**Kick-off: pneumatic three-jaw centric gripper**

We sell automation components from a catalogue. Machine builders and small robot shops want a compact gripper that centres round parts of up to 5 kg on a robot wrist. They bolt on their own fingers. We expect to sell 1,200 a year. It is a premium product: precision and life come before price, but we won't pay for features nobody uses.

**Performance**
- Total grip 1,000 N at 6 bar, inwards or outwards, with fingers up to 100 mm long. Supply may reach 8 bar.
- Stroke 8 mm per jaw, within 0.1 mm. Repeatability 0.02 mm.
- A stroke in 0.05 s.
- Static loads on any one jaw, each alone: 1,200 N pull along the gripper axis; 76 N m tipping the finger in or out; 48 N m tipping it sideways; 44 N m twisting it about a line parallel to the axis.
- A million cycles between greasings, and greasing without dismantling.

**Envelope**
- Height at most 55 mm from finger face to mounting face.
- Within a 120 mm circle with the jaws open, without fingers, switches and hose fittings.
- At most 900 g.

**Must fit**
- Robot adapter: three screws on a 70 mm circle, M6 from the front or M8 from the rear, and two 5 H7 dowels on the same circle.
- Fingers: two M5 threads per jaw at 16 mm pitch, with seats for 8 mm centring sleeves, 2.5 mm deep. The first is 22 mm from the axis when closed.
- Our sprung pressure piece: three 9 mm seats, 5 mm deep, on a 44 mm circle in the front face.
- M5 hose fittings at the side, and hose-free feed through the mounting face.
- M8 inductive switches or 4 mm drop-in magnetic switches, both bought by the customer.

**Surroundings**
Dry factory, filtered air, IP40. Customers hold the pressure with an outside valve in an emergency stop, so the gripper need not hold without air.

The designer's answer:

**What the figures ask for**

The 1,000 N must come out at the fingers, after friction. A 100 mm finger also tips its jaw, and that adds friction in the guide. The hardest static case is 76 N m, or 760 N at the tip of the longest finger. The 70 mm mounting circle limits the cylinder from outside, and the 55 mm height limits everything stacked along the axis.

**1. One piston for three jaws**

- One piston on the axis drives all three jaws, so they centre by geometry.
- Three radial cylinders lose. Each needs 333 N / 0.6 MPa = 556 mm², a 27 mm bore. Behind 20 mm of jaw guide that leaves 8 mm of height for all the walls and a linkage to keep the jaws in step.
- Three bell-crank levers would centre too, but they need pivot pins and bear on lines. A wedge bears on flat faces.
- The wedge has three arms. Each ends in a slanted T-head that runs in a slanted T-slot in its jaw. It pushes and pulls, so the gripper holds from outside or inside without a spring.

**2. Ramp angle against height**

The ramps lie 35° off the axis. A piston stroke of 11.5 mm gives 11.5 × tan 35° = 8.05 mm at the jaw.

- At 45° the grip falls to 947 N with the same piston and friction 0.1, even with no finger leverage.
- At 25° the piston needs 17.2 mm of travel. The extra 5.7 mm uses up the whole 55 mm before the ramps are made longer.

**3. The largest bore inside the bolt circle**

- The bore is 55 mm and the shank 15 mm. The closing area is 2,199 mm², which gives 1,319 N at 6 bar. Opening uses the whole bore and gives 1,425 N.
- With friction 0.1 the jaws close with 1,319 / tan 40.7° − 0.1 × 1,319 = 1,400 N, before seal drag and finger leverage.
- A 45 mm bore would give 900 N on the same sum.
- A 60 mm bore would leave 1 mm of wall beside the M8 threads. At 55 mm there is 3.5 mm.

**4. Nesting the cylinder behind the jaws**

- The housing is jaw guide and cylinder in one. The cylinder floor is 2.0 mm thick over the wedge's arms.
- The shank needs a bearing and a seal, so a boss rises from the floor and the piston is cupped over it.
- The piston stops on the cap when closed and on the boss when open.
- If one jaw stalls the piston at 8 bar with friction 0.1, up to 1,901 / tan 40.7° = 2,210 N goes sideways. On the 5 mm land ahead of the shank seal that is at most 2,210 / (15 × 5) = 29 MPa.
- A PTFE-bronze guide ring holds the aluminium piston about 0.1 mm off the bore.

**5. Plain T-slots for the jaws**

- Each slot is 23 mm wide at the foot, behind a 14.5 mm neck. Rolling guides would take height and suffer under static overload.
- The neck is clear by 0.25 mm a side, so only the foot guides.
- The foot has 0.04 mm a side as machined and 0.025 mm once the slot is anodised. Each jaw is graded to its slot.
- The housing lips are 8 mm thick, but 5.8 mm under the cover. At 76 N m I estimate up to 280 MPa at the slot's mouth, against a yield of about 500 MPa. The thinner part takes the jaw's inner end when a closed jaw's finger tips outwards; its stress isn't worked out yet.
- Shoulders, backs and ramps have grease pockets. An M3 port beside one scallop takes purge air or a grease nipple. In the scallop an M6 mounting screw's head would cover it; here a 5 mm nipple fits the 6 mm spot face and clears that head by 1.5 mm.

**6. Materials and processes at 1,200 a year**

- **Housing:** aluminium 7075-T6, turned and milled, fine-bored last, then hard anodised. It weighs about 320 g. In steel it would add nearly 600 g and break the mass limit. A casting die is not worth buying at this volume, and pores would spoil the bores.
- **Rear cap and piston:** the same alloy, turned and hard anodised; the cap is milled too.
- **Jaws and wedge:** 16MnCr5, milled, case-hardened and ground. The grinding wheel needs reliefs in the inner corners. The one behind the wedge's arms is fully rounded, R0.6, because the arms bend both ways there.
- **Centre cover:** 2.5 mm stainless sheet, laser-cut. It closes the opening through which the wedge is fitted.
- **Switch brackets:** PA6-GF30, moulded. One shape serves both sides, turned end for end, so one mould makes 2,400 a year.
- **Switch cams and their nuts:** free-cutting steel, milled and zinc plated.
- **Cover label and name plate:** die-cut film in recesses.

**7. Air without a port under the piston seal**

- Two M5 side ports meet axial drillings, which run on to M4 ports in the mounting face. Set screws close those for hose feed.
- One slanted drilling opens in a shallow scoop at the bore's mouth, the other in a countersink in the cylinder floor. The X-ring crosses neither in use.
- A stroke takes 2,376 mm² × 11.5 mm = 27 cm³. In 0.05 s that is about 111 m/s through the 2.5 mm drilling.

**8. Two ways to sense, no wiring inside**

- Two jaws carry a steel cam that can be set over about 11 mm. An M8 switch pushed home stands 0.8 mm off it.
- The third side has two C-slots for magnetic switches, which read a ring magnet in the piston. Its jaw has no cam, so its slot has no cam groove: that would leave a way in 1.4 mm high, enough for a 1 mm wire. A relief 0.3 mm deep keeps the edges of the jaw's empty channel off the floor.

**9. Mounting that ignores the cap's fit**

- The M8 threads have a 6.8 mm core, so an M6 screw passes through from the front.
- The dowels go through 5.3 mm holes in the cap into reamed holes in the housing. The cap's own position therefore doesn't shift the centre.

**Bought parts**

X-ring, guide ring, O-rings, bonded NdFeB ring magnet, screws, two port plugs and two cap pins.

**Assembly**

1. Grease the shank seal and fit it in the housing.
2. Slide the three jaws in from the rim.
3. Lower the wedge from the front. Its 9.6 mm arms pass the 14.5 mm necks. Push the jaws in against the arm tips, which leaves them 10.5 mm out.
4. Press the wedge home. It meets the ramps 15 mm short and draws the jaws closed.
5. Fit the joint seal. Add the piston with its magnet, X-ring and guide ring, then the M6 screw at 10 N m with thread locker. The arms stop the wedge from turning.
6. Fit the pins, then the cap with its seals and plugs, and six M4 screws.
7. Fit the cover, films, cams and brackets. Set the cams last.

For service, the cap comes off with six screws and gives access to the piston seals. The jaws come out only after piston, cover and wedge.

**Check against the brief**

| Target | Verdict |
|---|---|
| 1,000 N at 6 bar | Missed with the longest fingers. The worst case is gripping outwards near full stroke, where only 21 mm of guide resists the tipping. The wedge pushes each jaw with 552 N; tipping leaves 552 / (1 + 0.2 × 106/21) = 275 N, about 820 N in all. Fingers up to about 60 mm should reach 1,000 N; to be tested with seal drag. Longer jaw guides and ramps nearer the axis must bring 1,000 N at 100 mm; their sizes have to be worked out within the height, circle and mass left |
| 5 kg | Missed with the longest fingers: 0.1 × 820 = 82 N of friction holds the 49 N at rest and leaves 33 N for the robot's accelerations. That is 1.7 times the weight, where friction grips are usually given at least 2, so the part may be flung off; 1,000 N would give 2.0, to be tested |
| 8 mm stroke | Met as drawn: 8.05 mm, less 0.07 mm of ramp play, is 7.98 mm. The piston's stroke may fall short by 0.11 mm at most, so the lengths that set it need tolerances to suit |
| Repeatability 0.02 mm | To be tested |
| Stroke in 0.05 s | To be tested |
| Static jaw loads | Not shown yet. The lips under the cover must be worked out first, and thickened if they fall short. Then to be tested by proof load; the slot's mouth is the other weak place |
| 8 bar | To be tested. Cap screws: 0.8 × 2,809 mm² / 6 = 375 N each. I estimate about 460 MPa at the roots of the wedge's arms. Their fatigue strength in reversed bending has to be worked out before release, and the roots made stronger if it is too low |
| A million cycles | To be tested. The purge port greases jaws and ramps without dismantling, whether M6 or M8 screws hold the gripper. The cylinder can be regreased only with the cap off, so there that target is missed. Greasing the cylinder through its air ports has to be tried |
| Height 55 mm | Met: 49.3 mm |
| 120 mm circle | Met: 107 mm, jaws open and cams fully out |
| 900 g | Met: 790 g |
| IP40 | Missed. With the jaws open, a gap of 1.3 mm leads in between cover and jaw, and at three-quarters open the mouth of the jaw's T-slot leaves about 3 mm beside the cover. The purge port and empty switch windows are open too, but can be plugged. To stop a 1 mm wire, each jaw must carry a plate over the mouth of its T-slot, close under the cover and fitted after the wedge. How it is held on the 3 mm of jaw beside that mouth has to be worked out. The wedge stops only 0.3 mm behind the cover when open, so the plates take about 1 mm of the 5.7 mm of height left |
| Adapter, finger, pressure-piece, air and switch interfaces | Met, with three demands on the adapter: its dowels must reach through the 5.5 mm cap into the housing, and it must carry the seals for hose-free feed and leave room for M8 switches longer than 27 mm, which reach past the mounting face |
| Premium cost at 1,200 a year | Not costed; prices for all pieces have to be obtained before release |

Trade-offs I accept: the slots have no wipers, grip falls with finger length, but to no less than 1,000 N, and jaws must be graded to their slots.

**A 5 kg part could slip**

None of the changes to guides, ramps, slot mouths and cylinder greasing is in the model that follows. All hold up release, guides and ramps first: a flung part can hurt someone.

design.py (build123d, millimetres) builds the pieces and their assembly, and ends with product, the parts list, where each made piece names the folder of its shop programs. Its other words: bodies: what moves as one, the first standing still; joins: how the copies of a body hold; joints: a tree, each at 0 in the pose drawn; holds_by: the pair that keeps a setting, or hand, or load; flexible: thin and springy; stops: copies that meet at the end of a range; loops: pins that close a linkage; order: each copy with the way it comes from, and how far; show: about six seconds of the product at work; stands: false if it is held, hung or bolted down; mounted: what a wall, door or bench holds; comes_out: pulls right out; along: threaded on before the wire is fixed; yearly: how many are made in a year; spec: the ratings, loads, sizes and flows of such a product; aside: pushed off its place meanwhile; drives: what moves each axis; tools: tool points with their payload. Part 1 of 2:

FILE: design.py
"""Pneumatic three-jaw centric gripper, size 80: one piston, a three-armed wedge hook, three jaws in T-slots."""
from math import asin, cos, degrees, pi, radians, sin, sqrt, tan

from build123d import *


# Heights count from the jaw faces. Everything is drawn with the jaws closed.
JAW_ANGLES = (90, 210, 330)
FLAT_ANGLES = (270, 30, 150)
HEIGHT = 49.3
FACE_Z, LEDGE_Z, FLANGE_Z, SEAM_Z = 1, 16.8, 23.8, 43.8
EDGE = 0.3  # edge break
LEAD = 0.5  # lead-in chamfer
FINE_EDGE = 0.2  # edge break beside a seal, a thread or a film
# A thread's depth is the tap's: its last 2.5 pitches are the run-out, and no screw reaches them
TAP_DRILL = {2: 1.6, 2.5: 2.05, 3: 2.5, 4: 3.3, 5: 4.2, 6: 5, 8: 6.8}
CLEAR = {2: 2.4, 2.5: 2.7, 3: 3.3, 4: 4.5, 6: 6.6, 8: 8.5}
SINK = {2.5: 5.7, 4: 9.2, 6: 13.6}  # countersinks for ISO 10642 heads

# Housing, outside
BODY_D, BARREL_D = 95, 81
FLAT_R, FLANGE_FLAT_R, FLAT_BLEND = 36.2, 40.5, 3
BEVEL_W, BEVEL_ANGLE = 2, 30
SCALLOP_D, SCALLOP_BLEND = 11, 0.7  # round each mounting hole, for the head of an ISO 4762 M6
POCKET_W, POCKET_R, POCKET_CORNER = 25.4, 34, 2.6
SEAT_R, SEAT_D, SEAT_DEPTH = 22, 9, 5  # seats for a sprung pressure piece
SEAT_STEP_D, SEAT_STEP_DEPTH = 6, 7.5
PLATE_AT, PLATE_L, PLATE_W = (-16.3, -27.7), 20.6, 5.4
FILM, FILM_GAP, FILM_RECESS = 0.25, 0.15, 0.3

# Mounting face: M6 from the front or M8 from the rear, and two 5 H7 dowels
BOLT_R, MOUNT_M = 35, 8
MOUNT_THREAD = 16
DOWEL_D, DOWEL_ANGLES, DOWEL_DEPTH, DOWEL_WAY_D = 5, (15, 165), 6, 5.3  # the dowels pass through the cap and centre the housing itself
PILOT_UNDER, PILOT_PAST = 0.2, 0.7  # a reamed hole is drilled so much smaller and deeper

# T-slots; the floor's corners are square
NECK_W, FOOT_W, SHOULDER_Z, SLOT_Z = 14.5, 23, 9, 19.8
GROOVE_W, GROOVE_Z = 7, 21.2
STEP_W, STEP_DEPTH = 10, 0.3  # the floor is relieved beside the cam groove; the slot without a cam has this relief only, which stops a 1 mm wire
WELL_W, WELL_R, WELL_CORNER = 12, 27, 3.2  # room for the wedge's arms

# Cylinder
BORE_D, SHANK_D, STROKE = 55, 15, 11.5
FLOOR_Z, BOSS_D, BOSS_Z = 23.2, 24, 30
BORE_LEAD, BORE_LEAD_ANGLE = 1.6, 20  # its mouth is 0.6 wider than the fitted X-ring
MOUTH_D = BORE_D + 2 * BORE_LEAD * tan(radians(BORE_LEAD_ANGLE))
SHANK_CORD, SHANK_GROOVE_D, SHANK_GROOVE_W, SHANK_SEAL_Z = 2, 18.4, 2.6, 27.8
BAR, BAR_MAX, STROKE_TIME = 6, 8, 0.05

# Air: M5 side ports A (opens) and B (closes), M3 purge
PORT_A, PORT_B, PORT_Z, PORT_M = 285, 255, 38, 5
SPOT_D, SPOT_R, SPOT_WALL = 8.8, 39.9, 0.15
PORT_THREAD, PORT_DEPTH = 6.5, 8  # 4.5 of full thread for the stud of an M5 fitting
PURGE_ANGLE, PURGE_Z, PURGE_M, PURGE_SINK = 285, 13, 3, 3.5  # beside a scallop, clear of an M6 screw's head
PURGE_SPOT_D, PURGE_SPOT_R = 6, 36.5  # the flat is spot-faced square to the drilling
PURGE_THREAD, PURGE_END_R = 5.5, 11
FEED_R, FEED_D, FEED_M, FEED_END_Z = 34, 3, 4, 12.5  # axial drillings and M4 rear ports
# Drilling A opens in a ramped scoop in the bore's mouth, so the X-ring passes it untouched
SLANT_A, SLANT_A_D, SCOOP_D, SCOOP_DEPTH, SCOOP_Z = 30, 2.5, 16, 0.5, 42
# Drilling B starts square on the flank of a countersink in the floor
SLANT_B, SUMP_D, SUMP_R = 45, 5.6, 24.2

# Sensors: M8 inductive switches in the brackets, 4 mm magnetic switches in the third pocket
SENSOR_R, SENSOR_D, WINDOW_D = 40.5, 8, 6.5
SENSOR_SEAT_D, SENSOR_SEAT_Z = 8.3, 21.7  # a switch pushed home stands 0.8 off its cam
# Two 4 mm C-slots run from the flange on through the cap. They take drop-in switches (2.8 wide, 22 long, side lead) from the side, on the mounted gripper:
# the one for "open" with its tip to the flange, the one for "closed" with its tip to the cap, both under the mounting face
REED_D, REED_R, REED_Y, REED_SLOT, REED_END_Z = 4.2, 31.6, 8.8, 3, 26
BRACKET_W, BRACKET_H, BRACKET_T, BRACKET_Z = 19.6, 16, 13, 32.5
BRACKET_CORNER, BRACKET_EDGE, DRAFT = 1.5, 0.4, 0.5
BRACKET_M, BRACKET_Y, BRACKET_PITCH, BRACKET_HEAD_D, BRACKET_HEAD_DEPTH = 3, 6.3, 7.6, 5.9, 3
BRACKET_SCREWS = ((BRACKET_Y, BRACKET_PITCH / 2), (BRACKET_Y, -BRACKET_PITCH / 2), (-BRACKET_Y, 0))
BRACKET_SIDES = ((210, 1), (330, -1))  # the right-hand bracket is the same piece turned over
BRACKET_SCREW_L, BRACKET_THREAD, BRACKET_HOLE = 14, 5.25, 6
SLIT = 0.6  # with no switch in it, the slit shuts before the clamp is overstrained
CORE_D, CORE_DEPTH, CORE_Y, CORE_Z = 3, 4, 6.6, 3.4  # coring beside the slit

# Base jaw: two M5 at 16 mm with 8 H7 seats for centring sleeves
JAW_W, JAW_IN, JAW_OUT, JAW_CHAMFER = 14, 16.7, 43, 0.5
GUIDE_PLAY = 0.04  # a side, 0.025 once the slot is anodised; each jaw is graded to its measured slot and marked
RUN_OUT, RUN_OUT_ANGLE = 1, 20  # both ends of the shoulders are bevelled, so they ride up on the grease
GREASE_W, GREASE_DEPTH, GREASE_IN, GREASE_OUT, GREASE_Y = 1.5, 0.5, 23, 34, 9.2  # grease pockets in shoulders and back, between the loaded ends
FINGER_R, FINGER_PITCH, FINGER_M, SLEEVE_D, SLEEVE_DEPTH, SLEEVE_LEAD = 22, 16, 5, 8, 2.5, 0.4
FINGER_THREAD, FINGER_HOLE = 10.5, 11.8
RELIEF_W, RELIEF_Z = 0.8, 8.9  # the grinding wheel's run-out at the neck
CHANNEL_W, CHANNEL_Z = 9, 14.4
CHANNEL_END, CHANNEL_CORNER = 26.5, 1.6

# Wedge hook: the ramps are planes at these distances from the origin
# The T-slot cutter leaves square corners in the jaw's nose and the wedge's grooves
RAMP, ARM_ANGLES = 35, (0, 120, 240)
NOSE_Z, RAMP_FACE, RAMP_LIP, RAMP_FLOOR = 3.5, 2.6, 5.6, 8.6
ARM_W, WEB_W, ARM_GAP, RAMP_PLAY = 9.6, 5, 0.2, 0.03
RAMP_ROOT = 1.6  # the arm's grooves are 1 wider than the lips, which enter them off centre
WEB_RELIEF_W, WEB_RELIEF, WEB_RELIEF_AT = 1.5, 0.2, 4  # the wheel's run-out at the root of each inner ramp
HOOK_SLOT_W = 10.4  # 0.4 wider than the T-head each side: the wheel's corner runs out there, and the room holds grease
HEAD_Z, HEAD_H, ARM_ROOT = 15, 6, 12
HEAD_POCKET_D, HEAD_POCKET_Z = 3, 17.2  # a grease pocket in each outer ramp
SHANK_PLAY, SHANK_END_Z = 0.06, 43.2
UNDERCUT_D, UNDERCUT_R = 14.4, 0.6  # the wheel's run-out is fully rounded, as the arms bend both ways at its root
SHANK_LEAD = 0.4  # twice as long, for the shank seal
PISTON_M, PISTON_SCREW_L, SHANK_THREAD, SHANK_HOLE = 6, 16, 15, 17
JAW_STROKE = STROKE * tan(radians(RAMP))
# Lead-ins for hooking on: the arms' tips are turned off, and the nose is cut back over the lips and the tip of the slot's floor.
# A jaw slides in under its raised arm until the tip meets that step; the T-head then enters with 1.1 to spare over the lips
HEAD_D, STEP_X, LIP_Z = 48, 13.5, 4.5
JAW_DRAWN = HEAD_D / 2 - STEP_X  # how far out a jaw then stands
HOOK_LIFT = JAW_DRAWN / tan(radians(RAMP))  # how far short of home the wedge is when the ramps meet

# Piston
PISTON_D, PISTON_Z, PISTON_BACK_Z, HUB_D, HUB_Z = 54.7, 35, 43.1, 32, 47
RECESS_D, PILOT_D = 25, 15
XRING_ID, XRING_CORD, XRING_GROOVE_D, XRING_GROOVE_W, XRING_Z = 48.9, 2.62, 50.4, 3.2, 37.4  # AS568 size 135, stretched 3% on its groove
XRING_FITTED = XRING_CORD * sqrt((XRING_ID + XRING_CORD) / (XRING_GROOVE_D + XRING_CORD))
# A guide ring of standard 2.5 x 1.55 strip keeps the piston's lands off the bore
BAND_W, BAND_T, BAND_PLAY, BAND_GAP, BAND_GROOVE_D, BAND_Z = 2.5, 1.55, 0.1, 2, 51.8, 41.05
MAGNET_OD, MAGNET_ID, MAGNET_H, MAGNET_Z, GLUE_GAP = 50, 42, 3, 40.5, 0.1
CORD, GLAND = 1.5, 1.15  # static O-rings and the depth of their seats
JOINT_RING, FEED_RING, CAP_RING = 7, 4, 57

# Rear cap
CAP_FLAT_R, NOTCH_D, NOTCH_R = 38.5, 15, 42.2
CAP_RECESS_D, CAP_RECESS_Z, AIR_NOTCH_W, AIR_NOTCH_R = 33, 47.3, 5, 27
CAP_GROOVE_D, CAP_GROOVE_W = 57.8, 2
CAP_M, CAP_SCREW_L, CAP_THREAD, CAP_HOLE = 4, 12, 9, 11
CAP_SCREW_ANGLES = range(0, 360, 60)
PIN_D, PIN_L, PIN_ANGLES, PIN_DEPTH, PIN_SEAT_D, PIN_SEAT_DEPTH = 3, 8, (45, 135), 5, 3.1, 3.5  # two pins locate the cap, shut in between blind holes
PLUG_L, PLUG_SUNK = 4, 0.2

# Centre cover and its label
COVER_SEAT_D, COVER_D, COVER_Z, LUG_W, LUG_R, LUG_CORNER = 33.8, 33.2, 0.7, 13.9, 16.3, 0.8
COVER_T = 2.5
LABEL_D, LABEL_FLAT_R, LABEL_CORNER = 28, 12.7, 3
COVER_M, COVER_SCREW_R, COVER_SCREW_L = 2.5, 11, 6  # under the label

# Switch cams: the left one covers its window when closed, the right one when open
CAM_W, CAM_H, RIB_W, RIB_H, RIB_ROOT = 8.9, 4.8, 6, 6.5, 0.5
CAM_M, CAM_SCREW_Y, CAM_SCREW_H, CAM_HEAD_D, CAM_HEAD_DEPTH = 2, -1.7, 2.8, 4.1, 2
CAM_ROD_Y = 2.1  # an M2 thread for the rod that slides the cam when it is set
CAM_LEFT = 42.5
CAM_RIGHT, CAM_OUTMOST = 34.5, 45
CAM_L, CAM_CORNER, CAM_ROD_THREAD, CAM_ROD_HOLE = 7, 1, 3, 4
# The screw draws a wedge nut along a slope, and cam and nut spread against the channel's walls anywhere along it
CAM_SLOPE, CAM_SLOPE_AT, CAM_NUT_W, CAM_SCREW_L = 35, 4, 5.2, 5
CAM_Y = (CHANNEL_W - CAM_W) / 2

DOWN = (Align.CENTER, Align.CENTER, Align.MAX)
UP = (Align.CENTER, Align.CENTER, Align.MIN)
OUTWARD = (Align.MIN, Align.CENTER)
FAR = 60  # cuts run out this far


def polar(r, angle, y=0):
    """The point r out along a direction and y to the left of it."""
    a = radians(angle)
    return r * cos(a) - y * sin(a), r * sin(a) + y * cos(a)


def spokes(angles, r=0):
    return [Rot(0, 0, a) * Pos(r, 0) for a in angles]


def from_rear(angles, r, z):
    return [place * Pos(0, 0, z) for place in spokes(angles, r)]


def from_front(angles, r, z):
    return [place * Rot(180, 0, 0) for place in from_rear(angles, r, z)]


def from_side(angle, r, y, z):
    return Rot(0, 0, angle) * Pos(r, y, z) * Rot(0, 90, 0)


def reed_places(z):
    return [(*polar(REED_R, JAW_ANGLES[0], y), z) for y in (-REED_Y, REED_Y)]


def rim_r(width):
    """How far out the walls of a slot of this width meet the rim."""
    return sqrt(BODY_D ** 2 - width ** 2) / 2


def ramp_x(distance, z):
    """How far out a ramp plane lies at height z."""
    return (distance + z * sin(radians(RAMP))) / cos(radians(RAMP))


def ramp_plane():
    """Square to the ramps: x is the distance of a ramp plane, y runs across the jaw."""
    a = radians(RAMP)
    return Plane(origin=(0, 0, 0), x_dir=(cos(a), 0, -sin(a)), z_dir=(sin(a), 0, cos(a)))


def slant_drillings():
    """Diameter, mouth, direction and depth of the two drillings that fall outward from the cylinder to the feeds."""
    for d, angle, r, z, slant in ((SLANT_A_D, PORT_A, BORE_D / 2 + SCOOP_DEPTH, SCOOP_Z, SLANT_A), (FEED_D, PORT_B, SUMP_R + SUMP_D / 4, FLOOR_Z - SUMP_D / 4, SLANT_B)):
        s = radians(slant)
        yield d, (*polar(r, angle), z), (*polar(cos(s), angle), -sin(s)), (FEED_R - r) / cos(s)


def hole(d, depth, mouth=0, above=0):
    """A hole down from each current location, chamfered to the diameter mouth."""
    with Locations((0, 0, above)):
        Cylinder(d / 2, depth + above, align=DOWN, mode=Mode.SUBTRACT)
    if mouth:
        Cone(d / 2, mouth / 2, (mouth - d) / 2, align=DOWN, mode=Mode.SUBTRACT)


def tapped(m, thread, depth, mouth=0):
    hole(m, thread, mouth)
    hole(TAP_DRILL[m], depth)


def reamed(d, depth):
    hole(d, depth, d + 2 * EDGE)
    hole(d - PILOT_UNDER, depth + PILOT_PAST)


def turned(points):
    """The half section through (radius, z) points."""
    with BuildSketch(Plane.XZ) as section:
        with BuildLine():
            Polyline(*points, close=True)
        make_face()
    return section.sketch


def corners_at(sketch, r):
    return [v for v in sketch.vertices() if abs(sqrt(v.X ** 2 + v.Y ** 2) - r) < 1e-3]


def flatted(d, flat_r, angles, blend):
    """A disc with a flat at each of the angles."""
    with BuildSketch() as outline:
        Circle(d / 2)
        with Locations(*spokes(angles, flat_r)):
            Rectangle(FAR, 2 * FAR, align=OUTWARD, mode=Mode.SUBTRACT)
        if blend:
            fillet([v for v in outline.vertices() if abs(v.Y) > 1e-3], blend)
    return outline.sketch


def guide_outline():
    with BuildSketch() as outline:
        add(flatted(BODY_D, FLAT_R, FLAT_ANGLES, FLAT_BLEND))
        with Locations(*spokes(FLAT_ANGLES, BOLT_R)):
            Circle(SCALLOP_D / 2, mode=Mode.SUBTRACT)
            Rectangle(SCALLOP_D, SCALLOP_D, align=OUTWARD, mode=Mode.SUBTRACT)
        fillet(corners_at(outline, sqrt(FLAT_R ** 2 + (SCALLOP_D / 2) ** 2)), SCALLOP_BLEND)
    return outline.sketch


def pockets(angles):
    """The cylinder section is cut back behind the jaws."""
    with BuildSketch() as outline:
        with Locations(*spokes(angles, POCKET_R)):
            RectangleRounded(FAR, POCKET_W, POCKET_CORNER, align=OUTWARD)
    return outline.sketch


def c_slots():
    """The two slots for magnetic switches, in housing and cap alike."""
    with BuildPart() as slots:
        with Locations(*reed_places(FLANGE_Z)):
            Cylinder(REED_D / 2, FAR, align=UP)
        with BuildSketch(Plane.YZ.rotated((0, 0, JAW_ANGLES[0])).offset(REED_R)):
            with Locations(*[(y, REED_END_Z + FAR / 2) for y in (-REED_Y, REED_Y)]):
                SlotCenterToCenter(FAR, REED_SLOT, rotation=90)
        extrude(amount=POCKET_R - REED_R)
    return slots.part


def make_housing():
    body, barrel, bore, shank = BODY_D / 2, BARREL_D / 2, BORE_D / 2, SHANK_D / 2
    groove_z = SHANK_SEAL_Z - SHANK_GROOVE_W / 2, SHANK_SEAL_Z + SHANK_GROOVE_W / 2
    cover_floor = COVER_Z + COVER_T
    with BuildPart() as housing:
        # Turned body: cover seat, shank bore with its seal groove, floor boss and cylinder
        revolve(turned([
            (COVER_SEAT_D / 2, FACE_Z + EDGE), (COVER_SEAT_D / 2 + EDGE, FACE_Z), (body - LEAD, FACE_Z), (body, FACE_Z + LEAD), (body, FLANGE_Z - EDGE), (body - EDGE, FLANGE_Z),
            (barrel, FLANGE_Z), (barrel, SEAM_Z - EDGE), (barrel - EDGE, SEAM_Z), (MOUTH_D / 2, SEAM_Z), (bore, SEAM_Z - BORE_LEAD),
            (bore, FLOOR_Z), (BOSS_D / 2, FLOOR_Z), (BOSS_D / 2, BOSS_Z), (shank + EDGE, BOSS_Z), (shank, BOSS_Z - EDGE),
            (shank, groove_z[1]), (SHANK_GROOVE_D / 2, groove_z[1]), (SHANK_GROOVE_D / 2, groove_z[0]), (shank, groove_z[0]),
            (shank, cover_floor), (COVER_SEAT_D / 2, cover_floor)]), Axis.Z)
        # Flats with their scallops, and the flange behind them
        for outline, top in ((guide_outline(), LEDGE_Z), (flatted(BODY_D, FLANGE_FLAT_R, FLAT_ANGLES, FLAT_BLEND), FLANGE_Z)):
            with BuildSketch():
                Circle(FAR)
                add(outline, mode=Mode.SUBTRACT)
            extrude(amount=top, mode=Mode.SUBTRACT)
        for angle in FLAT_ANGLES:
            with BuildSketch(Plane.XZ.rotated((0, 0, angle))):
                Polygon((FLAT_R - BEVEL_W, FACE_Z), (FLAT_R + BEVEL_W, FACE_Z), (FLAT_R + BEVEL_W, FACE_Z + 2 * BEVEL_W * tan(radians(BEVEL_ANGLE))), align=None)
                Polygon((FLANGE_FLAT_R - EDGE, LEDGE_Z), (FLANGE_FLAT_R + EDGE, LEDGE_Z), (FLANGE_FLAT_R + EDGE, LEDGE_Z + 2 * EDGE), align=None)
            extrude(amount=FAR, both=True, mode=Mode.SUBTRACT)
        chamfer([e for e in housing.edges() if FACE_Z + LEAD < round(e.bounding_box().max.Z, 2) < FACE_Z + BEVEL_W], EDGE)  # the edge break runs on round the bevels
        with Locations(*from_front(FLAT_ANGLES, BOLT_R, FACE_Z)):
            hole(SCALLOP_D - 2 * EDGE, EDGE, SCALLOP_D + 2 * EDGE)
        # T-slots meeting in the middle, two of them with a cam groove
        for angle in JAW_ANGLES:
            cammed = angle in JAW_ANGLES[1:]
            groove = [(GROOVE_W / 2, SLOT_Z + STEP_DEPTH), (GROOVE_W / 2, GROOVE_Z), (0, GROOVE_Z)] if cammed else [(0, SLOT_Z + STEP_DEPTH)]
            with BuildSketch(Plane.YZ.rotated((0, 0, angle))):
                Polygon((0, FACE_Z), (NECK_W / 2 + EDGE, FACE_Z), (NECK_W / 2, FACE_Z + EDGE), (NECK_W / 2, SHOULDER_Z), (FOOT_W / 2, SHOULDER_Z),
                        (FOOT_W / 2, SLOT_Z), (STEP_W / 2, SLOT_Z), (STEP_W / 2, SLOT_Z + STEP_DEPTH), *groove, align=None)
                mirror(about=Plane.YZ)
            extrude(amount=FAR, mode=Mode.SUBTRACT)
            for width, z0, z1 in ((NECK_W, FACE_Z, SHOULDER_Z), (FOOT_W, SHOULDER_Z, SLOT_Z)):  # lead-in at the rim
                with BuildSketch(Plane.XY.offset(z0).rotated((0, 0, angle))):
                    Polygon((rim_r(width) - LEAD, -width / 2), (rim_r(width) + LEAD, -width / 2 - 2 * LEAD),
                            (rim_r(width) + LEAD, width / 2 + 2 * LEAD), (rim_r(width) - LEAD, width / 2), align=None)
                extrude(amount=z1 - z0, mode=Mode.SUBTRACT)
            for width, z, way in ((FOOT_W, SHOULDER_Z, -1), (FOOT_W, SLOT_Z, 1), (GROOVE_W, GROOVE_Z, 1))[:3 if cammed else 2]:  # edge breaks across the mouth
                half = degrees(asin(width / BODY_D))
                edge = turned([(body - 2 * EDGE, z - way * EDGE), (body + EDGE, z - way * EDGE), (body + EDGE, z + 2 * way * EDGE)])
                revolve(Rot(0, 0, angle - half) * edge, Axis.Z, 2 * half, mode=Mode.SUBTRACT)
        with BuildSketch(Plane.XY.offset(SLOT_Z)):
            with Locations(*spokes(JAW_ANGLES)):
                RectangleRounded(WELL_R, WELL_W, WELL_CORNER, align=OUTWARD)
            Circle(shank + LEAD)
        extrude(amount=GROOVE_Z - SLOT_Z, mode=Mode.SUBTRACT)
        with Locations(*from_front([0], 0, GROOVE_Z)):
            hole(SHANK_D, EDGE, SHANK_D + 2 * EDGE)
        # Front face: stepped seats, cover screws, name plate
        with Locations(*from_front(FLAT_ANGLES, SEAT_R, FACE_Z)):
            hole(SEAT_D, SEAT_DEPTH, SEAT_D + 2 * EDGE)
            hole(SEAT_STEP_D, SEAT_STEP_DEPTH)
        with Locations(*from_front(FLAT_ANGLES, COVER_SCREW_R, cover_floor)):
            hole(COVER_M, SHOULDER_Z - cover_floor)
        with BuildSketch(Plane.XY.offset(FACE_Z)):
            with Locations(PLATE_AT):
                SlotOverall(PLATE_L, PLATE_W)
        extrude(amount=FILM_RECESS, mode=Mode.SUBTRACT)
        chamfer(housing.edges(Select.LAST).group_by(Axis.Z)[0], FINE_EDGE)
        # Pockets behind the jaws, sensor windows and bracket screws
        extrude(Plane.XY.offset(FLANGE_Z) * pockets(JAW_ANGLES), amount=FAR, mode=Mode.SUBTRACT)
        for angle, side in BRACKET_SIDES:
            with Locations(*from_rear([angle], SENSOR_R, FLANGE_Z)):
                hole(SENSOR_SEAT_D, FLANGE_Z - SENSOR_SEAT_Z)
                hole(WINDOW_D, FLANGE_Z - GROOVE_Z)
            with Locations(*[from_side(angle, POCKET_R, side * y, BRACKET_Z + z) for y, z in BRACKET_SCREWS]):
                tapped(BRACKET_M, BRACKET_THREAD, BRACKET_HOLE)
        add(c_slots(), mode=Mode.SUBTRACT)
        # Mounting holes, dowels, cap screws and the cap's pins
        with Locations(*from_rear(FLAT_ANGLES, BOLT_R, SEAM_Z)):
            tapped(MOUNT_M, MOUNT_THREAD, SEAM_Z - LEDGE_Z)
        with Locations(*from_front(FLAT_ANGLES, BOLT_R, LEDGE_Z)):
            hole(TAP_DRILL[MOUNT_M], EDGE, TAP_DRILL[MOUNT_M] + 2 * EDGE)
        with Locations(*from_rear(CAP_SCREW_ANGLES, BOLT_R, SEAM_Z)):
            tapped(CAP_M, CAP_THREAD, CAP_HOLE)
        with Locations(*from_rear(DOWEL_ANGLES, BOLT_R, SEAM_Z)):
            reamed(DOWEL_D, DOWEL_DEPTH)
        with Locations(*from_rear(PIN_ANGLES, BOLT_R, SEAM_Z)):
            reamed(PIN_D, PIN_DEPTH)
        # Air: side ports, axial feeds, slanted drillings to both ends of the bore, purge
        for angle, feed_end in ((PORT_A, PORT_Z), (PORT_B, FEED_END_Z)):
            with Locations(from_side(angle, SPOT_R + SPOT_WALL + 1, 0, PORT_Z)):
                hole(SPOT_D, SPOT_WALL + 1, SPOT_D + 2)
            with Locations(from_side(angle, SPOT_R, 0, PORT_Z)):
                tapped(PORT_M, PORT_THREAD, PORT_DEPTH, PORT_M + FINE_EDGE)
            with Locations(*from_rear([angle], FEED_R, SEAM_Z)):
                hole(FEED_D, SEAM_Z - feed_end)
        with Locations(*from_rear([PORT_A], bore + SCOOP_DEPTH - SCOOP_D / 2, SCOOP_Z)):
            Sphere(SCOOP_D / 2, rotation=(0, 0, 180), mode=Mode.SUBTRACT)
            Cylinder(SCOOP_D / 2, SCOOP_D, rotation=(0, 0, 180), align=UP, mode=Mode.SUBTRACT)
        with Locations(*from_rear([PORT_B], SUMP_R, FLOOR_Z)):
            Cone(0, SUMP_D / 2, SUMP_D / 2, align=DOWN, mode=Mode.SUBTRACT)
        for d, mouth, way, depth in slant_drillings():
            with Locations(Plane(origin=mouth, z_dir=-Vector(way))):
                hole(d, depth, above=d)
        with Locations(from_side(PURGE_ANGLE, PURGE_SPOT_R, 0, PURGE_Z)):
            hole(PURGE_SPOT_D, 0, above=PURGE_SPOT_D / 2)
            tapped(PURGE_M, PURGE_THREAD, PURGE_SPOT_R - PURGE_END_R, PURGE_SINK)
    return housing.part


def cap_outline():
    """Notched for the two M8 switches, and cut back like the housing where the magnetic ones lie."""
    with BuildSketch() as outline:
        add(flatted(BARREL_D, CAP_FLAT_R, JAW_ANGLES[1:], 0))
        with Locations(*spokes(JAW_ANGLES[1:], NOTCH_R)):
            Circle(NOTCH_D / 2, mode=Mode.SUBTRACT)
        add(pockets(JAW_ANGLES[:1]), mode=Mode.SUBTRACT)
    return outline.sketch


def make_rear_cap():
    thick = HEIGHT - SEAM_Z
    with BuildPart() as cap:
        extrude(Plane.XY.offset(SEAM_Z) * cap_outline(), amount=thick)
        chamfer(cap.edges().group_by(Axis.Z)[0] + cap.edges().group_by(Axis.Z)[-1], EDGE)
        add(c_slots(), mode=Mode.SUBTRACT)
        # The joint face stops the piston; a notch lets the air from port A into the recess for its hub
        with Locations(*from_front([0], 0, SEAM_Z)):
            hole(CAP_RECESS_D, CAP_RECESS_Z - SEAM_Z, CAP_RECESS_D + 2 * EDGE)
        with BuildSketch(Plane.XY.offset(SEAM_Z)):
            with Locations(*spokes([PORT_A], AIR_NOTCH_R / 2)):
                SlotOverall(AIR_NOTCH_R, AIR_NOTCH_W)
        extrude(amount=GLAND, mode=Mode.SUBTRACT)
        # Seats of the cap seal and the two feed seals
        with BuildSketch(Plane.XY.offset(SEAM_Z)):
            Circle((CAP_GROOVE_D + CAP_GROOVE_W) / 2)
            Circle((CAP_GROOVE_D - CAP_GROOVE_W) / 2, mode=Mode.SUBTRACT)
        extrude(amount=GLAND, mode=Mode.SUBTRACT)
        with Locations(*from_front((PORT_A, PORT_B), FEED_R, SEAM_Z)):
            hole(FEED_RING + 2 * CORD, GLAND)
            hole(FEED_M, thick)
        with Locations(*from_front(PIN_ANGLES, BOLT_R, SEAM_Z)):
            hole(PIN_SEAT_D, PIN_SEAT_DEPTH, PIN_SEAT_D + 2 * EDGE)
        # Mounting face
        with Locations(*from_rear(FLAT_ANGLES, BOLT_R, HEIGHT)):
            hole(CLEAR[MOUNT_M], thick, CLEAR[MOUNT_M] + 2 * EDGE)
        with Locations(*from_rear(DOWEL_ANGLES, BOLT_R, HEIGHT)):
            hole(DOWEL_WAY_D, thick, DOWEL_WAY_D + 2 * EDGE)
        with Locations(*from_rear(CAP_SCREW_ANGLES, BOLT_R, HEIGHT)):
            hole(CLEAR[CAP_M], thick, SINK[CAP_M])
    return cap.part


def shoulder_ends():
    """Where each bevel of a jaw's shoulder begins, and the way it runs out."""
    return (ramp_x(RAMP_FACE, SHOULDER_Z + GUIDE_PLAY) + RUN_OUT, -1), (JAW_OUT - RUN_OUT, 1)


def make_base_jaw():
    foot, back_z, shoulder_z, gap = FOOT_W / 2 - GUIDE_PLAY, SLOT_Z - GUIDE_PLAY, SHOULDER_Z + GUIDE_PLAY, (WEB_W + ARM_GAP) / 2
    with BuildPart() as jaw:
        # Finger pad, with the nose that runs under the cover
        with BuildSketch():
            with Locations((JAW_IN, 0)):
                Rectangle(JAW_OUT - JAW_IN, JAW_W, align=OUTWARD)
        extrude(amount=NOSE_Z)
        chamfer(jaw.edges().group_by(Axis.Z)[0], JAW_CHAMFER)
        with BuildSketch(Plane.YZ):
            Polygon((0, NOSE_Z), (JAW_W / 2, NOSE_Z), (JAW_W / 2, shoulder_z), (foot - EDGE, shoulder_z), (foot, shoulder_z + EDGE),
                    (foot, back_z - EDGE), (foot - EDGE, back_z), (0, back_z), align=None)
            mirror(about=Plane.YZ)
        extrude(amount=JAW_OUT)
        chamfer(jaw.edges().group_by(Axis.Z)[-1].sort_by(Axis.X)[-1], EDGE)
        with Locations((0, JAW_W / 2, RELIEF_Z), (0, -JAW_W / 2, RELIEF_Z)):
            Box(2 * FAR, 2 * EDGE, RELIEF_W, align=DOWN, mode=Mode.SUBTRACT)
        # Slanted face and the T-slot for the wedge
        with BuildSketch(ramp_plane()):
            with Locations((RAMP_FACE, 0)):
                Rectangle(FAR, FAR, align=(Align.MAX, Align.CENTER))
                Rectangle(RAMP_FLOOR - RAMP_FACE, WEB_W + ARM_GAP, align=OUTWARD)
            with Locations((RAMP_LIP, 0)):
                Rectangle(RAMP_FLOOR - RAMP_LIP, HOOK_SLOT_W, align=OUTWARD)
        extrude(amount=FAR, mode=Mode.SUBTRACT)
        # The slot's mouth: the step that the arm's tip meets, and the lead-in between the lips
        Box(STEP_X, FAR, LIP_Z, align=(Align.MIN, Align.CENTER, Align.MIN), mode=Mode.SUBTRACT)
        with BuildSketch(Plane.YZ):
            Polygon((-gap - LEAD, LIP_Z), (gap + LEAD, LIP_Z), (gap, LIP_Z + LEAD), (-gap, LIP_Z + LEAD), align=None)
        extrude(amount=ramp_x(RAMP_LIP, LIP_Z + 2 * LEAD), mode=Mode.SUBTRACT)
        # Bevels at the ends of the shoulders, and grease pockets
        for side in (1, -1):
            with BuildSketch(Plane.XZ.offset(side * JAW_W / 2)):
                for x, way in shoulder_ends():
                    Polygon(*[(x, shoulder_z), (x + 2 * way * RUN_OUT, shoulder_z), (x + 2 * way * RUN_OUT, shoulder_z + 2 * RUN_OUT * tan(radians(RUN_OUT_ANGLE)))][::way], align=None)
            extrude(amount=side * FOOT_W, mode=Mode.SUBTRACT)
        with BuildSketch(Plane.XY.offset(shoulder_z), Plane.XY.offset(back_z - GREASE_DEPTH)):
            with Locations(*[((GREASE_IN + GREASE_OUT) / 2, y) for y in (-GREASE_Y, GREASE_Y)]):
                SlotCenterToCenter(GREASE_OUT - GREASE_IN, GREASE_W)
        extrude(amount=GREASE_DEPTH, mode=Mode.SUBTRACT)
        with Locations(*from_front([0], FINGER_R, 0), *from_front([0], FINGER_R + FINGER_PITCH, 0)):
            hole(SLEEVE_D, SLEEVE_DEPTH, SLEEVE_D + 2 * SLEEVE_LEAD)
            tapped(FINGER_M, FINGER_THREAD, FINGER_HOLE)
        # Channel for the switch cam
        with BuildSketch(Plane.XY.offset(CHANNEL_Z)):
            with Locations((CHANNEL_END, 0)):
                RectangleRounded(FAR, CHANNEL_W, CHANNEL_CORNER, align=OUTWARD)
            Polygon((JAW_OUT - LEAD, -CHANNEL_W / 2), (JAW_OUT, -CHANNEL_W / 2 - LEAD), (JAW_OUT, CHANNEL_W / 2 + LEAD), (JAW_OUT - LEAD, CHANNEL_W / 2), align=None)
        extrude(amount=FAR, mode=Mode.SUBTRACT)
    return jaw.part


def wedge_outline():
    with BuildSketch() as outline:
        with Locations(*spokes(ARM_ANGLES)):
            Rectangle(FAR, ARM_W, align=OUTWARD)
        fillet(corners_at(outline, ARM_W / sqrt(3)), ARM_ROOT)
        Circle(HEAD_D / 2, mode=Mode.INTERSECT)
    return outline.sketch


def make_wedge_hook():
    shank, undercut_z = (SHANK_D - SHANK_PLAY) / 2, HEAD_Z + HEAD_H + UNDERCUT_R
    with BuildPart() as wedge:
        extrude(Plane.XY.offset(HEAD_Z) * wedge_outline(), amount=undercut_z - HEAD_Z)
        # Each arm ends in a T-head: its outer face opens the jaw, its two inner faces close it
        for angle in ARM_ANGLES:
            with BuildSketch(ramp_plane().rotated((0, 0, angle))):
                with Locations((RAMP_FLOOR - RAMP_PLAY, 0)):
                    Rectangle(ARM_W, 2 * ARM_W, align=OUTWARD)
                with Locations((RAMP_ROOT, (WEB_W + ARM_W) / 2), (RAMP_ROOT, -(WEB_W + ARM_W) / 2)):
                    Rectangle(RAMP_LIP + RAMP_PLAY - RAMP_ROOT, ARM_W, align=OUTWARD)
                with Locations(*[(WEB_RELIEF_AT, side * WEB_W / 2) for side in (1, -1)]):
                    Rectangle(WEB_RELIEF_W, 2 * WEB_RELIEF, align=OUTWARD)
            extrude(amount=FAR, mode=Mode.SUBTRACT)
        with Locations(*[place * Rot(0, 90 + RAMP, 0) for place in from_rear(ARM_ANGLES, ramp_x(RAMP_FLOOR - RAMP_PLAY, HEAD_POCKET_Z), HEAD_POCKET_Z)]):
            hole(HEAD_POCKET_D, GREASE_DEPTH, above=1)
        revolve(turned([(0, undercut_z), (shank, undercut_z), (shank, SHANK_END_Z - 2 * SHANK_LEAD), (shank - SHANK_LEAD, SHANK_END_Z), (0, SHANK_END_Z)]), Axis.Z)
        # The backs of the arms run tangent into the shank's undercut
        with BuildSketch(Plane.XZ):
            with Locations((UNDERCUT_D / 2, undercut_z)):
                SlotOverall(FAR, 2 * UNDERCUT_R, align=OUTWARD)
        revolve(axis=Axis.Z, mode=Mode.SUBTRACT)
        with Locations((0, 0, SHANK_END_Z)):
            hole(JOINT_RING + 2 * CORD, GLAND)
            tapped(PISTON_M, SHANK_THREAD, SHANK_HOLE)
    return wedge.part


def make_piston():
    rim, hub, seat, stop_z = PISTON_D / 2, HUB_D / 2, (MAGNET_ID - GLUE_GAP) / 2, BOSS_Z + STROKE
    with BuildPart() as piston:
        # A cup over the floor's boss, with the shank's pilot; the ring round the hub stops on the cap
        revolve(turned([
            (0, SHANK_END_Z), (PILOT_D / 2, SHANK_END_Z), (PILOT_D / 2, stop_z + FINE_EDGE), (PILOT_D / 2 + FINE_EDGE, stop_z), (RECESS_D / 2, stop_z),
            (RECESS_D / 2, PISTON_Z + EDGE), (RECESS_D / 2 + EDGE, PISTON_Z), (rim - FINE_EDGE, PISTON_Z), (rim, PISTON_Z + FINE_EDGE),
            (rim, PISTON_BACK_Z - FINE_EDGE), (rim - FINE_EDGE, PISTON_BACK_Z), (seat, PISTON_BACK_Z), (seat, SEAM_Z - EDGE), (seat - EDGE, SEAM_Z),
            (hub, SEAM_Z), (hub, HUB_Z - LEAD), (hub - LEAD, HUB_Z), (0, HUB_Z)]), Axis.Z)
        # Grooves for the X-ring, the guide ring and the magnet
        with BuildSketch(Plane.XZ):
            for d, width, z in ((XRING_GROOVE_D, XRING_GROOVE_W, XRING_Z), (BAND_GROOVE_D, BAND_W, BAND_Z)):
                with Locations((d / 2, z)):
                    Rectangle(FAR, width, align=OUTWARD)
            with Locations((seat, MAGNET_Z + MAGNET_H / 2)):
                Rectangle((MAGNET_OD - MAGNET_ID) / 2 + GLUE_GAP, MAGNET_H, align=OUTWARD)
        revolve(axis=Axis.Z, mode=Mode.SUBTRACT)
        with Locations((0, 0, HUB_Z)):
            hole(CLEAR[PISTON_M], HUB_Z - SHANK_END_Z, SINK[PISTON_M])
    return piston.part


def cover_outline():
    with BuildSketch() as outline:
        Circle(COVER_D / 2)
        with Locations(*spokes(JAW_ANGLES, LUG_R)):
            Rectangle(FAR, FAR, align=OUTWARD, mode=Mode.SUBTRACT)
        with Locations(*spokes(JAW_ANGLES)):
            RectangleRounded(LUG_R, LUG_W, LUG_CORNER, align=OUTWARD)
    return outline.sketch


def label_outline(gap):
    return flatted(LABEL_D - 2 * gap, LABEL_FLAT_R - gap, JAW_ANGLES, LABEL_CORNER - gap)


def make_centre_cover():
    with BuildPart() as cover:
        extrude(cover_outline(), amount=COVER_T)
        chamfer(cover.edges().group_by(Axis.Z)[0], LEAD)
        extrude(label_outline(0), amount=FILM_RECESS, mode=Mode.SUBTRACT)
        with Locations(*from_front(FLAT_ANGLES, COVER_SCREW_R, FILM_RECESS)):
            hole(CLEAR[COVER_M], COVER_T, SINK[COVER_M])
    return cover.part


def make_cover_label():
    with BuildPart() as label:
        extrude(label_outline(FILM_GAP), amount=FILM)
    return label.part


def make_name_plate():
    with BuildPart() as plate:
        with BuildSketch():
            SlotOverall(PLATE_L - 2 * FILM_GAP, PLATE_W - 2 * FILM_GAP)
        extrude(amount=FILM)
    return plate.part


def bracket_block():
    """The bracket's outside: z points away from the housing, and the mould parts at z = 0, on the sensor's axis."""
    back = SENSOR_R - POCKET_R
    with BuildPart() as block:
        with BuildSketch() as outline:
            RectangleRounded(BRACKET_H, BRACKET_W, BRACKET_CORNER)
        extrude(outline.sketch, amount=BRACKET_T - back, taper=DRAFT)
        extrude(outline.sketch, amount=-back, taper=DRAFT)
        fillet(block.edges().group_by(Axis.Z)[-1], BRACKET_EDGE)
    return block.part


def bracket_hollows():
    """One half of the bore for an M8 switch, of the slit that the third screw draws shut, and of the coring beside it."""
    end, slope = BRACKET_H / 2, tan(radians(DRAFT))
    with BuildPart() as hollows:
        with BuildSketch(Plane.XZ):
            Polygon((0, -SLIT / 2), (end, -SLIT / 2 - end * slope), (end, SLIT / 2 + end * slope), (0, SLIT / 2), align=None)
        extrude(amount=BRACKET_W / 2 + 2)
        with Locations(Plane.YZ.offset(end)):
            Cylinder(SENSOR_D / 2, end, align=DOWN)
            Cone(SENSOR_D / 2, SENSOR_D / 2 + EDGE, EDGE, align=DOWN)
            with Locations((-CORE_Y, CORE_Z), (-CORE_Y, -CORE_Z)):
                Cone(CORE_D / 2 - 2 * slope * CORE_DEPTH, CORE_D / 2, CORE_DEPTH, align=DOWN)
    return hollows.part


def make_sensor_bracket():
    back, hollows = SENSOR_R - POCKET_R, bracket_hollows()
    with BuildPart() as bracket:
        add(bracket_block())
        add([hollows, hollows.mirror(Plane.YZ)], mode=Mode.SUBTRACT)
        with Locations(*[(x, y, BRACKET_T - back) for y, x in BRACKET_SCREWS]):
            hole(CLEAR[BRACKET_M], BRACKET_T)
            Cone(BRACKET_HEAD_D / 2 - BRACKET_HEAD_DEPTH * tan(radians(DRAFT)), BRACKET_HEAD_D / 2, BRACKET_HEAD_DEPTH, align=DOWN, mode=Mode.SUBTRACT)
    return bracket.part


def cam_slope(y):
    """The point of the slope at y; x counts from the cam's outer end, y from the middle of the channel."""
    return -CAM_SLOPE_AT - (y - CAM_SCREW_Y) * tan(radians(CAM_SLOPE)), y


def cam_outline():
    with BuildSketch() as outline:
        with Locations((-CAM_L, CAM_Y)):
            Rectangle(CAM_L, CAM_W, align=OUTWARD)
        chamfer(outline.vertices().group_by(Axis.X)[0], CAM_CORNER)
    return outline.sketch


def make_switch_cam():
    with BuildPart() as cam:
        extrude(cam_outline(), amount=RIB_H)
        # The rib is the switch's target
        with BuildSketch(Plane.YZ):
            with Locations(*[(CAM_Y + side * (RIB_W + CAM_W) / 2, CAM_H + RIB_H / 2) for side in (-1, 1)]):
                RectangleRounded(CAM_W, RIB_H, RIB_ROOT)
        extrude(amount=-CAM_L, mode=Mode.SUBTRACT)
        # Room for the nut under the rib
        with BuildSketch():
            Polygon(cam_slope(-CAM_W), cam_slope(CAM_W), (-FAR, -CAM_W), align=None)
        extrude(amount=CAM_H + RIB_ROOT, dir=(0, 0, 1), mode=Mode.SUBTRACT)
        with Locations(from_side(0, 0, CAM_SCREW_Y, CAM_SCREW_H)):
            hole(CAM_HEAD_D, CAM_HEAD_DEPTH)
            hole(CLEAR[CAM_M], CAM_L)
        with Locations(from_side(0, 0, CAM_ROD_Y, CAM_SCREW_H)):
            tapped(CAM_M, CAM_ROD_THREAD, CAM_ROD_HOLE)
    return cam.part


def cam_nut_outline():
    wall = -CHANNEL_W / 2
    with BuildSketch() as outline:
        Polygon((-CAM_L, wall + CAM_CORNER), (CAM_CORNER - CAM_L, wall), cam_slope(wall), cam_slope(wall + CAM_NUT_W), (-CAM_L, wall + CAM_NUT_W), align=None)
        fillet(outline.vertices().sort_by(Axis.X)[-1], EDGE)
    return outline.sketch


def make_cam_nut():
    with BuildPart() as nut:
        extrude(cam_nut_outline(), amount=CAM_H)
        with Locations(from_side(0, 0, CAM_SCREW_Y, CAM_SCREW_H)):
            hole(CAM_M, CAM_L)
    return nut.part


# Bought parts. The seals are drawn unsqueezed, the X-ring as stretched on its groove
# Head diameter, head height and key of each screw size
CAP_HEADS = {2: (3.8, 2, 1.5), 3: (5.5, 3, 2.5)}
FLAT_HEADS = {2.5: (5.6, 1.55, 1.5), 4: (8.96, 2.48, 2.5), 6: (13.44, 3.72, 4)}
SET_KEYS = {4: 2}


def socket(key, top, depth):
    with BuildSketch(Plane.XY.offset(top)) as hexagon:
        RegularPolygon(key / 2, 6, major_radius=False)
    extrude(hexagon.sketch, amount=-depth, mode=Mode.SUBTRACT)


def make_cap_screw(m, length):
    head, high, key = CAP_HEADS[m]
    with BuildPart() as screw:
        revolve(turned([(0, -length), (0.38 * m, -length), (m / 2, 0.12 * m - length), (m / 2, 0), (head / 2, 0), (head / 2, 0.9 * high),
                        (head / 2 - 0.1 * high, high), (0, high)]), Axis.Z)
        socket(key, high, 0.55 * high)
    return screw.part


def make_countersunk_screw(m, length):
    head, high, key = FLAT_HEADS[m]
    with BuildPart() as screw:
        revolve(turned([(0, -length), (0.4 * m, -length), (m / 2, 0.1 * m - length), (m / 2, -high), (head / 2, 0), (0, 0)]), Axis.Z)
        socket(key, 0, 0.7 * high)
    return screw.part


def make_set_screw(m, length):
    with BuildPart() as screw:
        revolve(turned([(0, -length), (0.38 * m, -length), (m / 2, 0.12 * m - length), (m / 2, 0), (0, 0)]), Axis.Z)
        socket(SET_KEYS[m], 0, 0.39 * length)
    return screw.part


def make_cap_pin():
    with BuildPart() as pin:
        Cylinder(PIN_D / 2, PIN_L, align=UP)
        chamfer(pin.edges().filter_by(GeomType.CIRCLE), EDGE)
    return pin.part


def make_o_ring(bore, cord):
    with BuildPart() as ring:
        Torus((bore + cord) / 2, cord / 2)
    return ring.part


def make_x_ring():
    lobe = XRING_FITTED / 5
    with BuildPart() as ring:
        with BuildSketch(Plane.XZ):
            with Locations(((XRING_GROOVE_D + XRING_FITTED) / 2, 0)):
                Rectangle(XRING_FITTED - lobe, XRING_FITTED - lobe)
                with GridLocations(3 * lobe, 3 * lobe, 2, 2):
                    Circle(lobe)
        revolve(axis=Axis.Z)
    return ring.part


def make_guide_ring():
    with BuildPart() as ring:
        Cylinder(BAND_GROOVE_D / 2 + BAND_T, BAND_W - BAND_PLAY)
        Cylinder(BAND_GROOVE_D / 2, BAND_W, mode=Mode.SUBTRACT)
        with Locations((BAND_GROOVE_D / 2, 0, 0)):
            Box(4 * BAND_T, BAND_GAP, 4 * BAND_W, rotation=(30, 0, 0), mode=Mode.SUBTRACT)  # the scarf cut, which lets the air through
    return ring.part


def make_magnet():
    with BuildPart() as magnet:
        Cylinder(MAGNET_OD / 2, MAGNET_H, align=UP)
        Cylinder(MAGNET_ID / 2, MAGNET_H, align=UP, mode=Mode.SUBTRACT)
    return magnet.part


def sunk(m):
    """How far a countersunk head lies under the face."""
    return (SINK[m] - FLAT_HEADS[m][0]) / 2

BRACKETS = [from_side(angle, SENSOR_R, 0, BRACKET_Z) * Rot(0, 0, 90 - 90 * side) for angle, side in BRACKET_SIDES]
BRACKET_HEAD_Z = POCKET_R + BRACKET_T - BRACKET_HEAD_DEPTH - SENSOR_R
CAMS = [Rot(0, 0, angle) * Pos(r, 0, CHANNEL_Z) for angle, r in zip(JAW_ANGLES[1:], (CAM_LEFT, CAM_RIGHT))]

if __name__ == "__main__":
    jaw, bracket = make_base_jaw(), make_sensor_bracket()
    cam, cam_nut, cam_screw = make_switch_cam(), make_cam_nut(), make_cap_screw(CAM_M, CAM_SCREW_L)
    cap_screw, cover_screw = make_countersunk_screw(CAP_M, CAP_SCREW_L), make_countersunk_screw(COVER_M, COVER_SCREW_L)
    bracket_screw, plug, feed_seal = make_cap_screw(BRACKET_M, BRACKET_SCREW_L), make_set_screw(FEED_M, PLUG_L), make_o_ring(FEED_RING, CORD)
    assembly = Compound(children=[
        Location((0, 0, 0)) * make_housing(),  # Housing-1
        Location((0, 0, 0)) * make_rear_cap(),  # Rear cap-1
        *[place * jaw for place in spokes(JAW_ANGLES)],  # Base jaw
        Rot(0, 0, JAW_ANGLES[0]) * make_wedge_hook(),  # Wedge hook-1
        Location((0, 0, 0)) * make_piston(),  # Piston-1
        Pos(0, 0, MAGNET_Z) * make_magnet(),  # Ring magnet-1
        Pos(0, 0, HUB_Z - sunk(PISTON_M)) * make_countersunk_screw(PISTON_M, PISTON_SCREW_L),  # Piston screw-1
        Pos(0, 0, XRING_Z) * make_x_ring(),  # Piston seal-1
        Pos(0, 0, BAND_Z) * make_guide_ring(),  # Guide ring-1
        Pos(0, 0, SHANK_SEAL_Z) * make_o_ring(SHANK_D, SHANK_CORD),  # Shank seal-1
        Pos(0, 0, SHANK_END_Z - GLAND / 2) * make_o_ring(JOINT_RING, CORD),  # Joint seal-1
        Pos(0, 0, SEAM_Z + GLAND / 2) * make_o_ring(CAP_RING, CORD),  # Cap seal-1
        *[place * feed_seal for place in from_rear((PORT_A, PORT_B), FEED_R, SEAM_Z + GLAND / 2)],  # Feed seal
        *[place * plug for place in from_rear((PORT_A, PORT_B), FEED_R, HEIGHT - PLUG_SUNK)],  # Port plug
        *[place * cap_screw for place in from_rear(CAP_SCREW_ANGLES, BOLT_R, HEIGHT - sunk(CAP_M))],  # Cap screw
        *[place * make_cap_pin() for place in from_rear(PIN_ANGLES, BOLT_R, SEAM_Z - PIN_DEPTH)],  # Cap pin
        Pos(0, 0, COVER_Z) * make_centre_cover(),  # Centre cover-1
        *[place * cover_screw for place in from_front(FLAT_ANGLES, COVER_SCREW_R, COVER_Z + FILM_RECESS + sunk(COVER_M))],  # Cover screw
        Pos(0, 0, COVER_Z + FILM_RECESS - FILM) * make_cover_label(),  # Cover label-1
        Pos(*PLATE_AT, FACE_Z + FILM_RECESS - FILM) * make_name_plate(),  # Name plate-1
        *[place * bracket for place in BRACKETS],  # Sensor bracket
        *[place * Pos(x, y, BRACKET_HEAD_Z) * bracket_screw for place in BRACKETS for y, x in BRACKET_SCREWS],  # Bracket screw
        *[place * cam for place in CAMS],  # Switch cam
        *[place * cam_nut for place in CAMS],  # Cam nut
        *[place * from_side(0, -CAM_HEAD_DEPTH, CAM_SCREW_Y, CAM_SCREW_H) * cam_screw for place in CAMS],  # Cam screw
    ])


def outward(angle):
    return [*polar(1, angle), 0]


def copies(name, count):
    return [f"{name}-{n + 1}" for n in range(count)]


def o_ring(bore, cord):
    return {"bought": f"ORING {bore}x{cord}", "material": "rubber NBR", "finish": "black rubber"}


FRONT, REAR = [0, 0, -1], [0, 0, 1]
ANODISED = "#bfb19b anodised aluminium"
CLOSING_AREA = pi / 4 * (BORE_D ** 2 - SHANK_D ** 2)
CAM_INMOST = CHANNEL_END + CAM_L
FINGER_AT, FINGER_L = polar(FINGER_R + FINGER_PITCH / 2, JAW_ANGLES[0]), 100  # where a finger stands, and the longest one allowed
HOOK_Z = HEAD_Z + HEAD_H / 2
HOOK_R = ramp_x((RAMP_LIP + RAMP_FLOOR) / 2, HOOK_Z)

product = {
    "name": "Pneumatic three-jaw centric gripper, size 80",
    "yearly": 1200,
    "pieces": {
        "Housing": {"folder": "housing", "material": "aluminium 7075-T6", "finish": ANODISED},
        "Rear cap": {"folder": "rear_cap", "material": "aluminium 7075-T6", "finish": ANODISED},
        "Base jaw": {"folder": "base_jaw", "material": "case-hardening steel 16MnCr5", "finish": "#77777b steel"},
        "Wedge hook": {"folder": "wedge_hook", "material": "case-hardening steel 16MnCr5", "finish": "steel"},
        "Piston": {"folder": "piston", "material": "aluminium 7075-T6", "finish": ANODISED},
        "Centre cover": {"folder": "centre_cover", "material": "stainless steel 304", "finish": "#858385 steel"},
        "Cover label": {"folder": "cover_label", "material": "PC", "finish": "#0f3f6b plastic"},
        "Name plate": {"folder": "name_plate", "material": "PC", "finish": "#0f3f6b plastic"},
        "Sensor bracket": {"folder": "sensor_bracket", "material": "PA6-GF30", "finish": "#303033 plastic"},
        "Switch cam": {"folder": "switch_cam", "material": "free-cutting steel 11SMnPb30", "finish": "zinc steel"},
        "Cam nut": {"folder": "cam_nut", "material": "free-cutting steel 11SMnPb30", "finish": "zinc steel"},
        "Ring magnet": {"bought": "bonded NdFeB ring magnet 50x42x3", "material": "magnet", "finish": "#404040 paint", "grams": 10},
        "Piston seal": {"bought": f"X-ring {XRING_ID}x{XRING_CORD} NBR 70", "material": "rubber NBR", "finish": "black rubber", "grams": 1.1},
        "Guide ring": {"bought": f"PTFE-bronze piston guide ring {BAND_W}x{BAND_T} for bore {BORE_D}, scarf-cut", "material": "PTFE", "finish": "#6b5a3c plastic", "grams": 1.9, "flexible": True},
        "Shank seal": o_ring(SHANK_D, SHANK_CORD),
        "Joint seal": o_ring(JOINT_RING, CORD),
        "Cap seal": o_ring(CAP_RING, CORD),
        "Feed seal": o_ring(FEED_RING, CORD),
        "Piston screw": {"bought": f"ISO10642 M{PISTON_M}x{PISTON_SCREW_L}"},
        "Cap screw": {"bought": f"ISO10642 M{CAP_M}x{CAP_SCREW_L}"},
        "Cover screw": {"bought": f"ISO10642 M{COVER_M}x{COVER_SCREW_L}"},
        "Bracket screw": {"bought": f"ISO4762 M{BRACKET_M}x{BRACKET_SCREW_L}", "finish": "stainless steel"},
        "Cam screw": {"bought": f"ISO4762 M{CAM_M}x{CAM_SCREW_L}", "finish": "stainless steel"},
        "Port plug": {"bought": f"ISO4026 M{FEED_M}x{PLUG_L}"},
        "Cap pin": {"bought": f"ISO2338 {PIN_D}x{PIN_L}"},
    },
    "bodies": {
        "housing": ["Housing-1"],
        "piston": ["Piston-1", "Wedge hook-1", "Ring magnet-1", "Piston screw-1", "Piston seal-1", "Guide ring-1", "Joint seal-1"],
        "jaw 1": ["Base jaw-1"],
        "jaw 2": ["Base jaw-2"],
        "jaw 3": ["Base jaw-3"],
        **{f"cam {n}": [f"Switch cam-{n}", f"Cam nut-{n}", f"Cam screw-{n}"] for n in (1, 2)},
    },
    "joins": [
        ["Ring magnet-1", "Piston-1", "glue"],
        ["Piston screw-1", "Wedge hook-1", "glue"],  # 10 N m and removable thread locker
        *[[f"Bracket screw-{n}", "Housing-1", "glue"] for n in (1, 2, 4, 5)],  # 0.15 N m on the plastic, and removable thread locker
        *[[plug, "Rear cap-1", "glue"] for plug in copies("Port plug", 2)],  # removable thread sealant
        ["Cover label-1", "Centre cover-1", "glue"],
        ["Name plate-1", "Housing-1", "glue"],
    ],
    "joints": [
        {"name": "piston", "type": "slide", "on": "housing", "moves": "piston", "at": [0, 0, XRING_Z], "axis": FRONT, "range": [0, STROKE]},
        *[{"name": f"jaw {n}", "type": "slide", "on": "housing", "moves": f"jaw {n}", "at": [*polar(FINGER_R + FINGER_PITCH / 2, angle), (SHOULDER_Z + SLOT_Z) / 2],
           "axis": outward(angle), "range": [0, JAW_STROKE]} for n, angle in enumerate(JAW_ANGLES, 1)],
        # Settings, not axes: a greased cam is slid by hand and clamped with 0.2 N m; one or the other end of its rib trips the switch anywhere in the stroke
        *[{"name": f"cam {n}", "type": "slide", "on": f"jaw {n + 1}", "moves": f"cam {n}", "at": [*polar(r - CAM_L / 2, angle), CHANNEL_Z + CAM_SCREW_H],
           "axis": outward(angle), "range": [CAM_INMOST - r, CAM_OUTMOST - r], "comes_out": True, "holds_by": [f"Cam nut-{n}", f"Base jaw-{n + 1}"]}
          for n, (angle, r) in enumerate(zip(JAW_ANGLES[1:], (CAM_LEFT, CAM_RIGHT)), 1)],
    ],
    "stops": [
        {"joint": "piston", "at": 0, "between": ["Piston-1", "Rear cap-1"]},
        {"joint": "piston", "at": STROKE, "between": ["Piston-1", "Housing-1"]},
        *[{"joint": f"cam {n}", "at": CAM_INMOST - r, "between": [f"Switch cam-{n}", f"Base jaw-{n + 1}"]} for n, r in enumerate((CAM_LEFT, CAM_RIGHT), 1)],
    ],
    "loops": [{"between": [f"jaw {n}", "piston"], "type": "slot", "at": [*polar(HOOK_R, angle), HOOK_Z], "axis": outward(angle + 90),
               "along": [*polar(sin(radians(RAMP)), angle), cos(radians(RAMP))]} for n, angle in enumerate(JAW_ANGLES, 1)],
